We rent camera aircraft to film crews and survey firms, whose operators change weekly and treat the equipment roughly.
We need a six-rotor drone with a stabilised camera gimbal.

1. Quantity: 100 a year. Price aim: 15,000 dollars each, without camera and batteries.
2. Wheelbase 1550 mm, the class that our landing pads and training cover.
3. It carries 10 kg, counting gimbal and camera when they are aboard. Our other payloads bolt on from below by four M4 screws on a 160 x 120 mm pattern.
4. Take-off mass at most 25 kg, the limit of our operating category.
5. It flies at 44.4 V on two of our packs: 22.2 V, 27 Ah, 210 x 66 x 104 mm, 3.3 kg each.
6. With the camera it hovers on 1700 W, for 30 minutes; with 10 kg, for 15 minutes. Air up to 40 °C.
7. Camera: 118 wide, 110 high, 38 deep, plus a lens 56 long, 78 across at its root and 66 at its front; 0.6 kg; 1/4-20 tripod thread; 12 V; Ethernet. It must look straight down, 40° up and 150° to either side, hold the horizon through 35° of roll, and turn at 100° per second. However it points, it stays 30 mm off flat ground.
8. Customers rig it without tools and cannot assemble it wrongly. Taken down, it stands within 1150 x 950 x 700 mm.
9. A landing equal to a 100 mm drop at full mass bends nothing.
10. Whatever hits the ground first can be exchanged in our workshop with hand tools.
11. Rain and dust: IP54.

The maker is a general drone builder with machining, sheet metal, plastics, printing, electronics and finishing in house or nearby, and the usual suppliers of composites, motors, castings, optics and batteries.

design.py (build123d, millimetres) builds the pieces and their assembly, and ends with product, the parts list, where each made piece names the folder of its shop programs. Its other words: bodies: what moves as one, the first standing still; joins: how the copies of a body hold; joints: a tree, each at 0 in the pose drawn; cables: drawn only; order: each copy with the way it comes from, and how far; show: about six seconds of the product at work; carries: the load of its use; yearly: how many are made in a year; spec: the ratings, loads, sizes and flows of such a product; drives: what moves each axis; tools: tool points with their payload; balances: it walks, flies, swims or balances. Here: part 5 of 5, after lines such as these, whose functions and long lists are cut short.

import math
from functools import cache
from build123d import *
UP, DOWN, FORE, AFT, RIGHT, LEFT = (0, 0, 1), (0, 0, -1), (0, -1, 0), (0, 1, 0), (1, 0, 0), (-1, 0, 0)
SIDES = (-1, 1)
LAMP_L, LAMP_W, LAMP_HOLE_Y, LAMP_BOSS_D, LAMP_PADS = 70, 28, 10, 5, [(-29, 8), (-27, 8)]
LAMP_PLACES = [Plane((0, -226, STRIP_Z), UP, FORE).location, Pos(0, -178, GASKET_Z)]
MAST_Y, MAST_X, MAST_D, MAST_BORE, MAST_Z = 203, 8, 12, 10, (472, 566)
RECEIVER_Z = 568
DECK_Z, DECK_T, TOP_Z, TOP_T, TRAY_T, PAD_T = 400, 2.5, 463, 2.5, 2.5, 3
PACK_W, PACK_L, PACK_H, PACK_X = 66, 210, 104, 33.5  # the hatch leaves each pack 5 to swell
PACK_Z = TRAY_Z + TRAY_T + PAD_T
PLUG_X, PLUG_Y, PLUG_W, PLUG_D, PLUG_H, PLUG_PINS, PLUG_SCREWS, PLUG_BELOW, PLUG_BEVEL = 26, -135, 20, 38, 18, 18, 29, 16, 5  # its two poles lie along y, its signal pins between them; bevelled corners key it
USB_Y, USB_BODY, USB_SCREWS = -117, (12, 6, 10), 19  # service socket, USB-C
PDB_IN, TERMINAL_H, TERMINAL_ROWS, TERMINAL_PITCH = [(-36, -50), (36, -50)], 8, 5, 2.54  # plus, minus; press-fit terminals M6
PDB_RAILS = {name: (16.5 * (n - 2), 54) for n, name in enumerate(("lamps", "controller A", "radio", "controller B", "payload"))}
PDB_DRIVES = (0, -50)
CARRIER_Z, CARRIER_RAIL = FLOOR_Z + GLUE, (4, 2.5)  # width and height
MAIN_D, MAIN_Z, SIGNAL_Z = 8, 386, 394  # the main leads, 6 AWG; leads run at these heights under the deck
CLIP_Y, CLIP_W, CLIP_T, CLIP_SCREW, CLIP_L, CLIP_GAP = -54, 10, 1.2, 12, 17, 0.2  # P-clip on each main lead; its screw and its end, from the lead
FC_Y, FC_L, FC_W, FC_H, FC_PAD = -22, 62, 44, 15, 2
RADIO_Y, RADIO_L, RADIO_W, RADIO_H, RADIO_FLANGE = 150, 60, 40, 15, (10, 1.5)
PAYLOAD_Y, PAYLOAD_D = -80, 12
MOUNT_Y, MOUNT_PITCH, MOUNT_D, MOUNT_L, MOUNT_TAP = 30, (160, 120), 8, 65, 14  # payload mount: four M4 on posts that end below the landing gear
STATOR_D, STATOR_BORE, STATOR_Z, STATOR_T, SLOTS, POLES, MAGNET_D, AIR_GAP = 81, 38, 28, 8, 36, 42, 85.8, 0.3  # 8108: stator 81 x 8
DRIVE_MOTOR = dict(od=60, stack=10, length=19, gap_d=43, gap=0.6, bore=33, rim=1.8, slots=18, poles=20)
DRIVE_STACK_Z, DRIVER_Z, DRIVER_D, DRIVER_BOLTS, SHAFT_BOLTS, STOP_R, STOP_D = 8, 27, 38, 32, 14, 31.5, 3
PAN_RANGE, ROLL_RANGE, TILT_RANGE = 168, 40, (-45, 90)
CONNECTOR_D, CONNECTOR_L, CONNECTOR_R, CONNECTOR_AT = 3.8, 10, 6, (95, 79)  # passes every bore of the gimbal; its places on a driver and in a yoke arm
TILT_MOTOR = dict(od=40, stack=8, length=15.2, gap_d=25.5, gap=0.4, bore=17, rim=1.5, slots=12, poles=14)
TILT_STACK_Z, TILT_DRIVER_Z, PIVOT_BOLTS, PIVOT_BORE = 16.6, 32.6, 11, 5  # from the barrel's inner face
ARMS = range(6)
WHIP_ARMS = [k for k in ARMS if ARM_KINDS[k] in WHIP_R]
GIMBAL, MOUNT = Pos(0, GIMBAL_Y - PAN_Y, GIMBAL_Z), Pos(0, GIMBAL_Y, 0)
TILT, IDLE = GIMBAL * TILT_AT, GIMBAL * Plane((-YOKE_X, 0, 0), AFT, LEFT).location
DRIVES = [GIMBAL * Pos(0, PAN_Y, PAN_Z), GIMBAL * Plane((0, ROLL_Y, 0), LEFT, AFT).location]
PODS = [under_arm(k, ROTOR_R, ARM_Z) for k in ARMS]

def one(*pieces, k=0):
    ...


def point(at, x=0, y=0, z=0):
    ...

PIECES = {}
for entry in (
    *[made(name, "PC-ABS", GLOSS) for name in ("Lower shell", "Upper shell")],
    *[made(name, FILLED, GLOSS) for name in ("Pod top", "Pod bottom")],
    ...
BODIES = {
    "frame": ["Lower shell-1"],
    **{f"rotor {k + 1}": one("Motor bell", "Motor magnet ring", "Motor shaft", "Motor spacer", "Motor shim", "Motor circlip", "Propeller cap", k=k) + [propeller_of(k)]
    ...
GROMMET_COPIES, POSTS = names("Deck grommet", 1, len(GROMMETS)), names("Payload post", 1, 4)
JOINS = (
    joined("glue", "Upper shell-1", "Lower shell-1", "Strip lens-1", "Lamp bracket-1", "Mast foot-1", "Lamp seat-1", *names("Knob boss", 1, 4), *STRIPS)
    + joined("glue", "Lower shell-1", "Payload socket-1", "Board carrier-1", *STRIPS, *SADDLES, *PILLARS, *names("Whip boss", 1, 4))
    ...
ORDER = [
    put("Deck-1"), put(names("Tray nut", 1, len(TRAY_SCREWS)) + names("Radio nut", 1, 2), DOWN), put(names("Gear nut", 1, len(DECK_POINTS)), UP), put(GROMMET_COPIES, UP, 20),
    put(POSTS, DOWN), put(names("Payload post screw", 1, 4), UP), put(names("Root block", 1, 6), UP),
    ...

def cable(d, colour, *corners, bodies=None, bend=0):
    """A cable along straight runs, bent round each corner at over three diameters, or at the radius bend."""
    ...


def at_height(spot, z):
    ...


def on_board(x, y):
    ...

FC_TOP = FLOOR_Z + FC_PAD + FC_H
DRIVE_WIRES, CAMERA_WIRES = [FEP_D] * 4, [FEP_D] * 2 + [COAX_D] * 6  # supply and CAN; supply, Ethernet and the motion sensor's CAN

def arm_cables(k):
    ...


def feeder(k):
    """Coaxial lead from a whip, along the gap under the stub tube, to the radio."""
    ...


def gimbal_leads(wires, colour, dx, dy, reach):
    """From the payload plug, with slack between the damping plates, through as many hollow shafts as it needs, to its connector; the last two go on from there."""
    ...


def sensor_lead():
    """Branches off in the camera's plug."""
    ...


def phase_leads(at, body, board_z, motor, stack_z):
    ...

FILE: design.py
def battery_cables():
    """Each pack's own two leads and its data lead; from the sockets' rear poles to the terminals, and from their signal pins to the flight controller; the series link between their front poles."""
    plug_top, lead_z, socket_end = TOP_Z + TOP_T + PLUG_H, PACK_Z + PACK_H - 6, TOP_Z + TOP_T - PLUG_BELOW
    front, rear = ([(s * PLUG_X, PLUG_Y + t * PLUG_PINS / 2) for s in SIDES] for t in SIDES)
    cables = [cable(6.3, colour, (x + math.copysign(aside, x), -PACK_L / 2, lead_z), (x, y, lead_z), (x, y, plug_top))
              for poles, colours, aside in ((rear, ("red", "black"), 0), (front, ("black", "red"), 18)) for (x, y), colour in zip(poles, colours)]
    cables += [cable(MAIN_D, colour, (*pole, socket_end), (*pole, MAIN_Z), (pole[0], CLIP_Y - 40, MAIN_Z), (pad[0], CLIP_Y - 14, MAIN_Z), at_height(on_board(*pad), MAIN_Z))
               for pole, pad, colour in zip(rear, PDB_IN, ("red", "black"))]
    for s in SIDES:
        pins, way_down, port = (s * (PLUG_X - 6), PLUG_Y), (s * 4, USB_Y - 2), (s * 14, FC_Y - 16)
        cables += [cable(2, "grey", (s * 12, -PACK_L / 2, lead_z - 4), at_height(pins, lead_z - 4), at_height(pins, plug_top)),
                   cable(2, "grey", at_height(pins, socket_end), at_height(pins, 436), at_height(way_down, 426), at_height(way_down, SIGNAL_Z - 3), at_height(port, SIGNAL_Z + 2), at_height(port, FC_TOP))]
    return cables + [cable(MAIN_D, "black", (*front[0], socket_end), (*front[0], 416), (*front[1], 416), (*front[1], socket_end))]


def lamp_cables():
    """A pair from the distribution board to each lamp board."""
    cables, (x, y) = [], PDB_RAILS["lamps"]
    for n, (colour, pad) in enumerate(zip(("red", "black"), LAMP_PADS)):
        source, (nose, oval) = on_board(x + 2 * n - 1, y), (point(at, *pad, 0) for at in LAMP_PLACES)
        for shift, end in ((0, [(nose.X, -205, nose.Z), nose]), (-3, [at_height(oval, 470), oval])):
            z = SIGNAL_Z + 2 * n
            cables.append(cable(1.4, colour, source, at_height(source, z), (shift - 18, -60, z), (shift - 8, -170, z), *end))
    return cables


def service_cables():
    rail, drives = {name: on_board(*spot) for name, spot in PDB_RAILS.items()}, on_board(*PDB_DRIVES)
    to_controller = lambda x, y, z=SIGNAL_Z: [(x, FC_Y + y, z), (x, FC_Y + y, FC_TOP)]
    to_payload = lambda x, y, z: [(x, PAYLOAD_Y + y, z), (x, PAYLOAD_Y + y, CARRIER_Z + 6)]
    from_radio = lambda x, z: [(x, RADIO_Y - RADIO_W / 2, 412), (x, 112, 412), (x, 112, z)]
    usb_end = TOP_Z + TOP_T - USB_BODY[2]
    return [
        *[cable(2, "grey", rail[name], at_height(rail[name], SIGNAL_Z), *to_controller(x, 16)) for name, x in (("controller A", -14), ("controller B", 14))],
        cable(2, "grey", rail["radio"], at_height(rail["radio"], 412), (0, RADIO_Y - RADIO_W / 2, 412)),
        cable(2, "grey", rail["payload"], at_height(rail["payload"], 393), (28, -50, 393), *to_payload(3, 0, 393)),
        cable(3, "red", drives, at_height(drives, 398), *to_payload(-3, 0, 398)),
        cable(3, "blue", *from_radio(-6, 392), (-6, -50, 392), *to_payload(0, 3, 392)),  # video
        cable(2, "grey", *from_radio(8, SIGNAL_Z), *to_controller(5, 16)),
        cable(2, "grey", *to_controller(5, -16)[::-1], *to_payload(0, -3, SIGNAL_Z)),
        cable(2, "black", (0, USB_Y, usb_end), (0, USB_Y, SIGNAL_Z), (-8, PAYLOAD_Y, SIGNAL_Z), *to_controller(-5, -16)),
        cable(3, "black", (MAST_X, MAST_Y, RECEIVER_Z), (MAST_X, MAST_Y, 440), (-12, 114, 440), (-12, 114, 398), *to_controller(-5, 16, 398)),
    ]


# Supply rails:
#   44.4 V (50.4 full), 38 A in hover and 70 A at full mass by the budgeted masses (43 and 73 A by the itemised estimate), 160 A peak: two 6S packs in series, through the 180 A anti-spark plugs and 6 AWG leads to the distribution board.
#     Six 14 AWG pairs (26 A peak, each behind a 40 A fuse) run from it through the arm connectors to the speed controllers; each drives its motor by three 16 AWG leads,
#     limits their current to 30 A, warns and cuts back when it or its motor's winding sensor is hot, and lights its pod lamp.
#     A pair behind a 2 A fuse (1.8 A peak) runs through the payload connector to the pan, roll and tilt drivers, which have three phase leads each.
#   Five rails of 1 A from the distribution board, each with its own fuse and converter, so that a short in one leaves the others:
#     5 V twice, either of which feeds the flight controller and through it the satellite receiver; 5 V for the two lamp boards;
#     12 V for the radio; 12 V through the payload connector and a 30 AWG pair for the camera and its motion sensor.
# Signals: the flight controller commands each speed controller by the white lead of its arm, gets its current and temperature back, and commands the gimbal by CAN.
#   Both ways pass optocouplers on the speed controller, so that no motor current returns by the signal ground.
#   Each pack reports its cells and its temperature by isolated CAN, through its plug's signal pins and a grey lead; it never opens in flight, and the controller lands on its weakest cell.
#   Video goes by Ethernet from the camera through the payload connector and the blue lead to the radio. Each gimbal driver reads its own encoder magnet.
#   The USB socket under the canopy leads to the flight controller.
# There are no brakes and no stop button: the disarm command stops the motors, and pulling a battery plug isolates the aircraft.
# The gimbal's wires lie loose, without a jacket, in smooth sleeves: a full pan or tilt strains them by about 1%.
# Grey, blue and white leads hold several cores each. Every lead is plugged or screwed to its board; those plugs and lugs are left out
CABLES = [
    *battery_cables(), *service_cables(), *lamp_cables(), *[lead for k in ARMS for lead in arm_cables(k)], *[feeder(k) for k in WHIP_ARMS],
    *gimbal_leads(DRIVE_WIRES, "black", 0, CONNECTOR_R, "pan"), *gimbal_leads(DRIVE_WIRES, "black", 0, 1.4, "roll"), *gimbal_leads(DRIVE_WIRES, "black", 1.2, -0.7, "tilt"),
    *gimbal_leads(CAMERA_WIRES, "black", -1.2, -0.7, "camera"), sensor_lead(),
    *phase_leads(DRIVES[0], "frame", DRIVER_Z, DRIVE_MOTOR, DRIVE_STACK_Z), *phase_leads(DRIVES[1], "pan link", DRIVER_Z, DRIVE_MOTOR, DRIVE_STACK_Z),
    *phase_leads(TILT, "yoke", TILT_DRIVER_Z, TILT_MOTOR, TILT_STACK_Z),
]

CROSSING = list(GIMBAL.position)
spin = lambda turns: {f"rotor {k + 1}": 360 * turns for k in ARMS}

product = {
    "name": "Hexacopter with camera gimbal",
    "yearly": 100,
    "pieces": PIECES,
    "bodies": BODIES,
    "joins": JOINS,
    "joints": [
        *[{"name": f"rotor {k + 1}", "type": "hinge", "on": "frame", "moves": f"rotor {k + 1}", "at": list(point(PODS[k], z=STATOR_Z)), "axis": DOWN if k % 2 else UP} for k in ARMS],
        {"name": "pan", "type": "hinge", "on": "frame", "moves": "pan link", "at": list(DRIVES[0].position), "axis": UP, "range": [-PAN_RANGE, PAN_RANGE]},
        {"name": "roll", "type": "hinge", "on": "pan link", "moves": "yoke", "at": list(DRIVES[1].position), "axis": AFT, "range": [-ROLL_RANGE, ROLL_RANGE]},
        {"name": "tilt", "type": "hinge", "on": "yoke", "moves": "cage", "at": CROSSING, "axis": RIGHT, "range": TILT_RANGE},
    ],
    "drives": [
        *[{"joint": f"rotor {k + 1}", "by": one("Motor stator", "Motor magnet ring", k=k), "rated": 1.7, "peak": 2.4, "speed": 21600} for k in ARMS],  # 49 N at 3030 rpm and 20.5 A; 69 N at 3600 rpm and 29 A
        {"joint": "pan", "by": ["Drive stator-1", "Drive rotor-1"], "rated": 0.5, "peak": 1.4, "speed": 130},
        {"joint": "roll", "by": ["Drive stator-2", "Drive rotor-2"], "rated": 0.5, "peak": 1.4, "speed": 130},
        {"joint": "tilt", "by": ["Tilt stator-1", "Tilt rotor-1"], "rated": 0.1, "peak": 0.28, "speed": 130},
    ],
    "tools": [{"on": "Payload post-1", "at": [0, MOUNT_Y, DECK_Z - MOUNT_L], "payload_kg": 10}],  # the middle of the payload mount; gimbal and camera count toward the load while they are aboard
    "balances": True,
    "order": ORDER,
    "cables": CABLES,
    "carries": [{"on": POSTS, "newtons": 100}, {"on": ["Upper damping plate-1"], "newtons": 75}],  # the rated payload on its mount; a heavier gimbal on the dampers' plate
    "show": [
        {"move": spin(1), "seconds": 1},
        {"move": {**spin(4), "pan": 60, "tilt": 45}, "seconds": 1.2, "steady": True},
        {"move": {**spin(8), "pan": -120, "roll": 25, "tilt": -30}, "seconds": 1.6, "steady": True},
        {"move": {**spin(11), "pan": 0, "roll": -25, "tilt": 90}, "seconds": 1.2, "steady": True},
        {"move": {**spin(13), "roll": 0, "tilt": 0}, "light": True, "seconds": 1},
    ],
    "spec": {
        "grams": 16200,
        "volts": 44.4, "watts": 1700,  # in hover with the camera; 1300 without payload, 3000 at full mass; all at the budgeted masses: the itemised estimate makes the first about 1900
        "ip": 54,  # hull, arm joints and pods are sealed and the speed controllers varnished; motors and gimbal drives are open to splashes, with their windings and boards coated
        "loads": [{"on": f"Motor base-{k + 1}", "newtons": 47, "way": UP, "at": list(point(PODS[k], z=STATOR_Z))} for k in (0, 1, 5)],  # the most that a front rotor lifts in a hover with the 10 kg payload
        "mates": [["Payload post-1", "M4"]],
    },
}
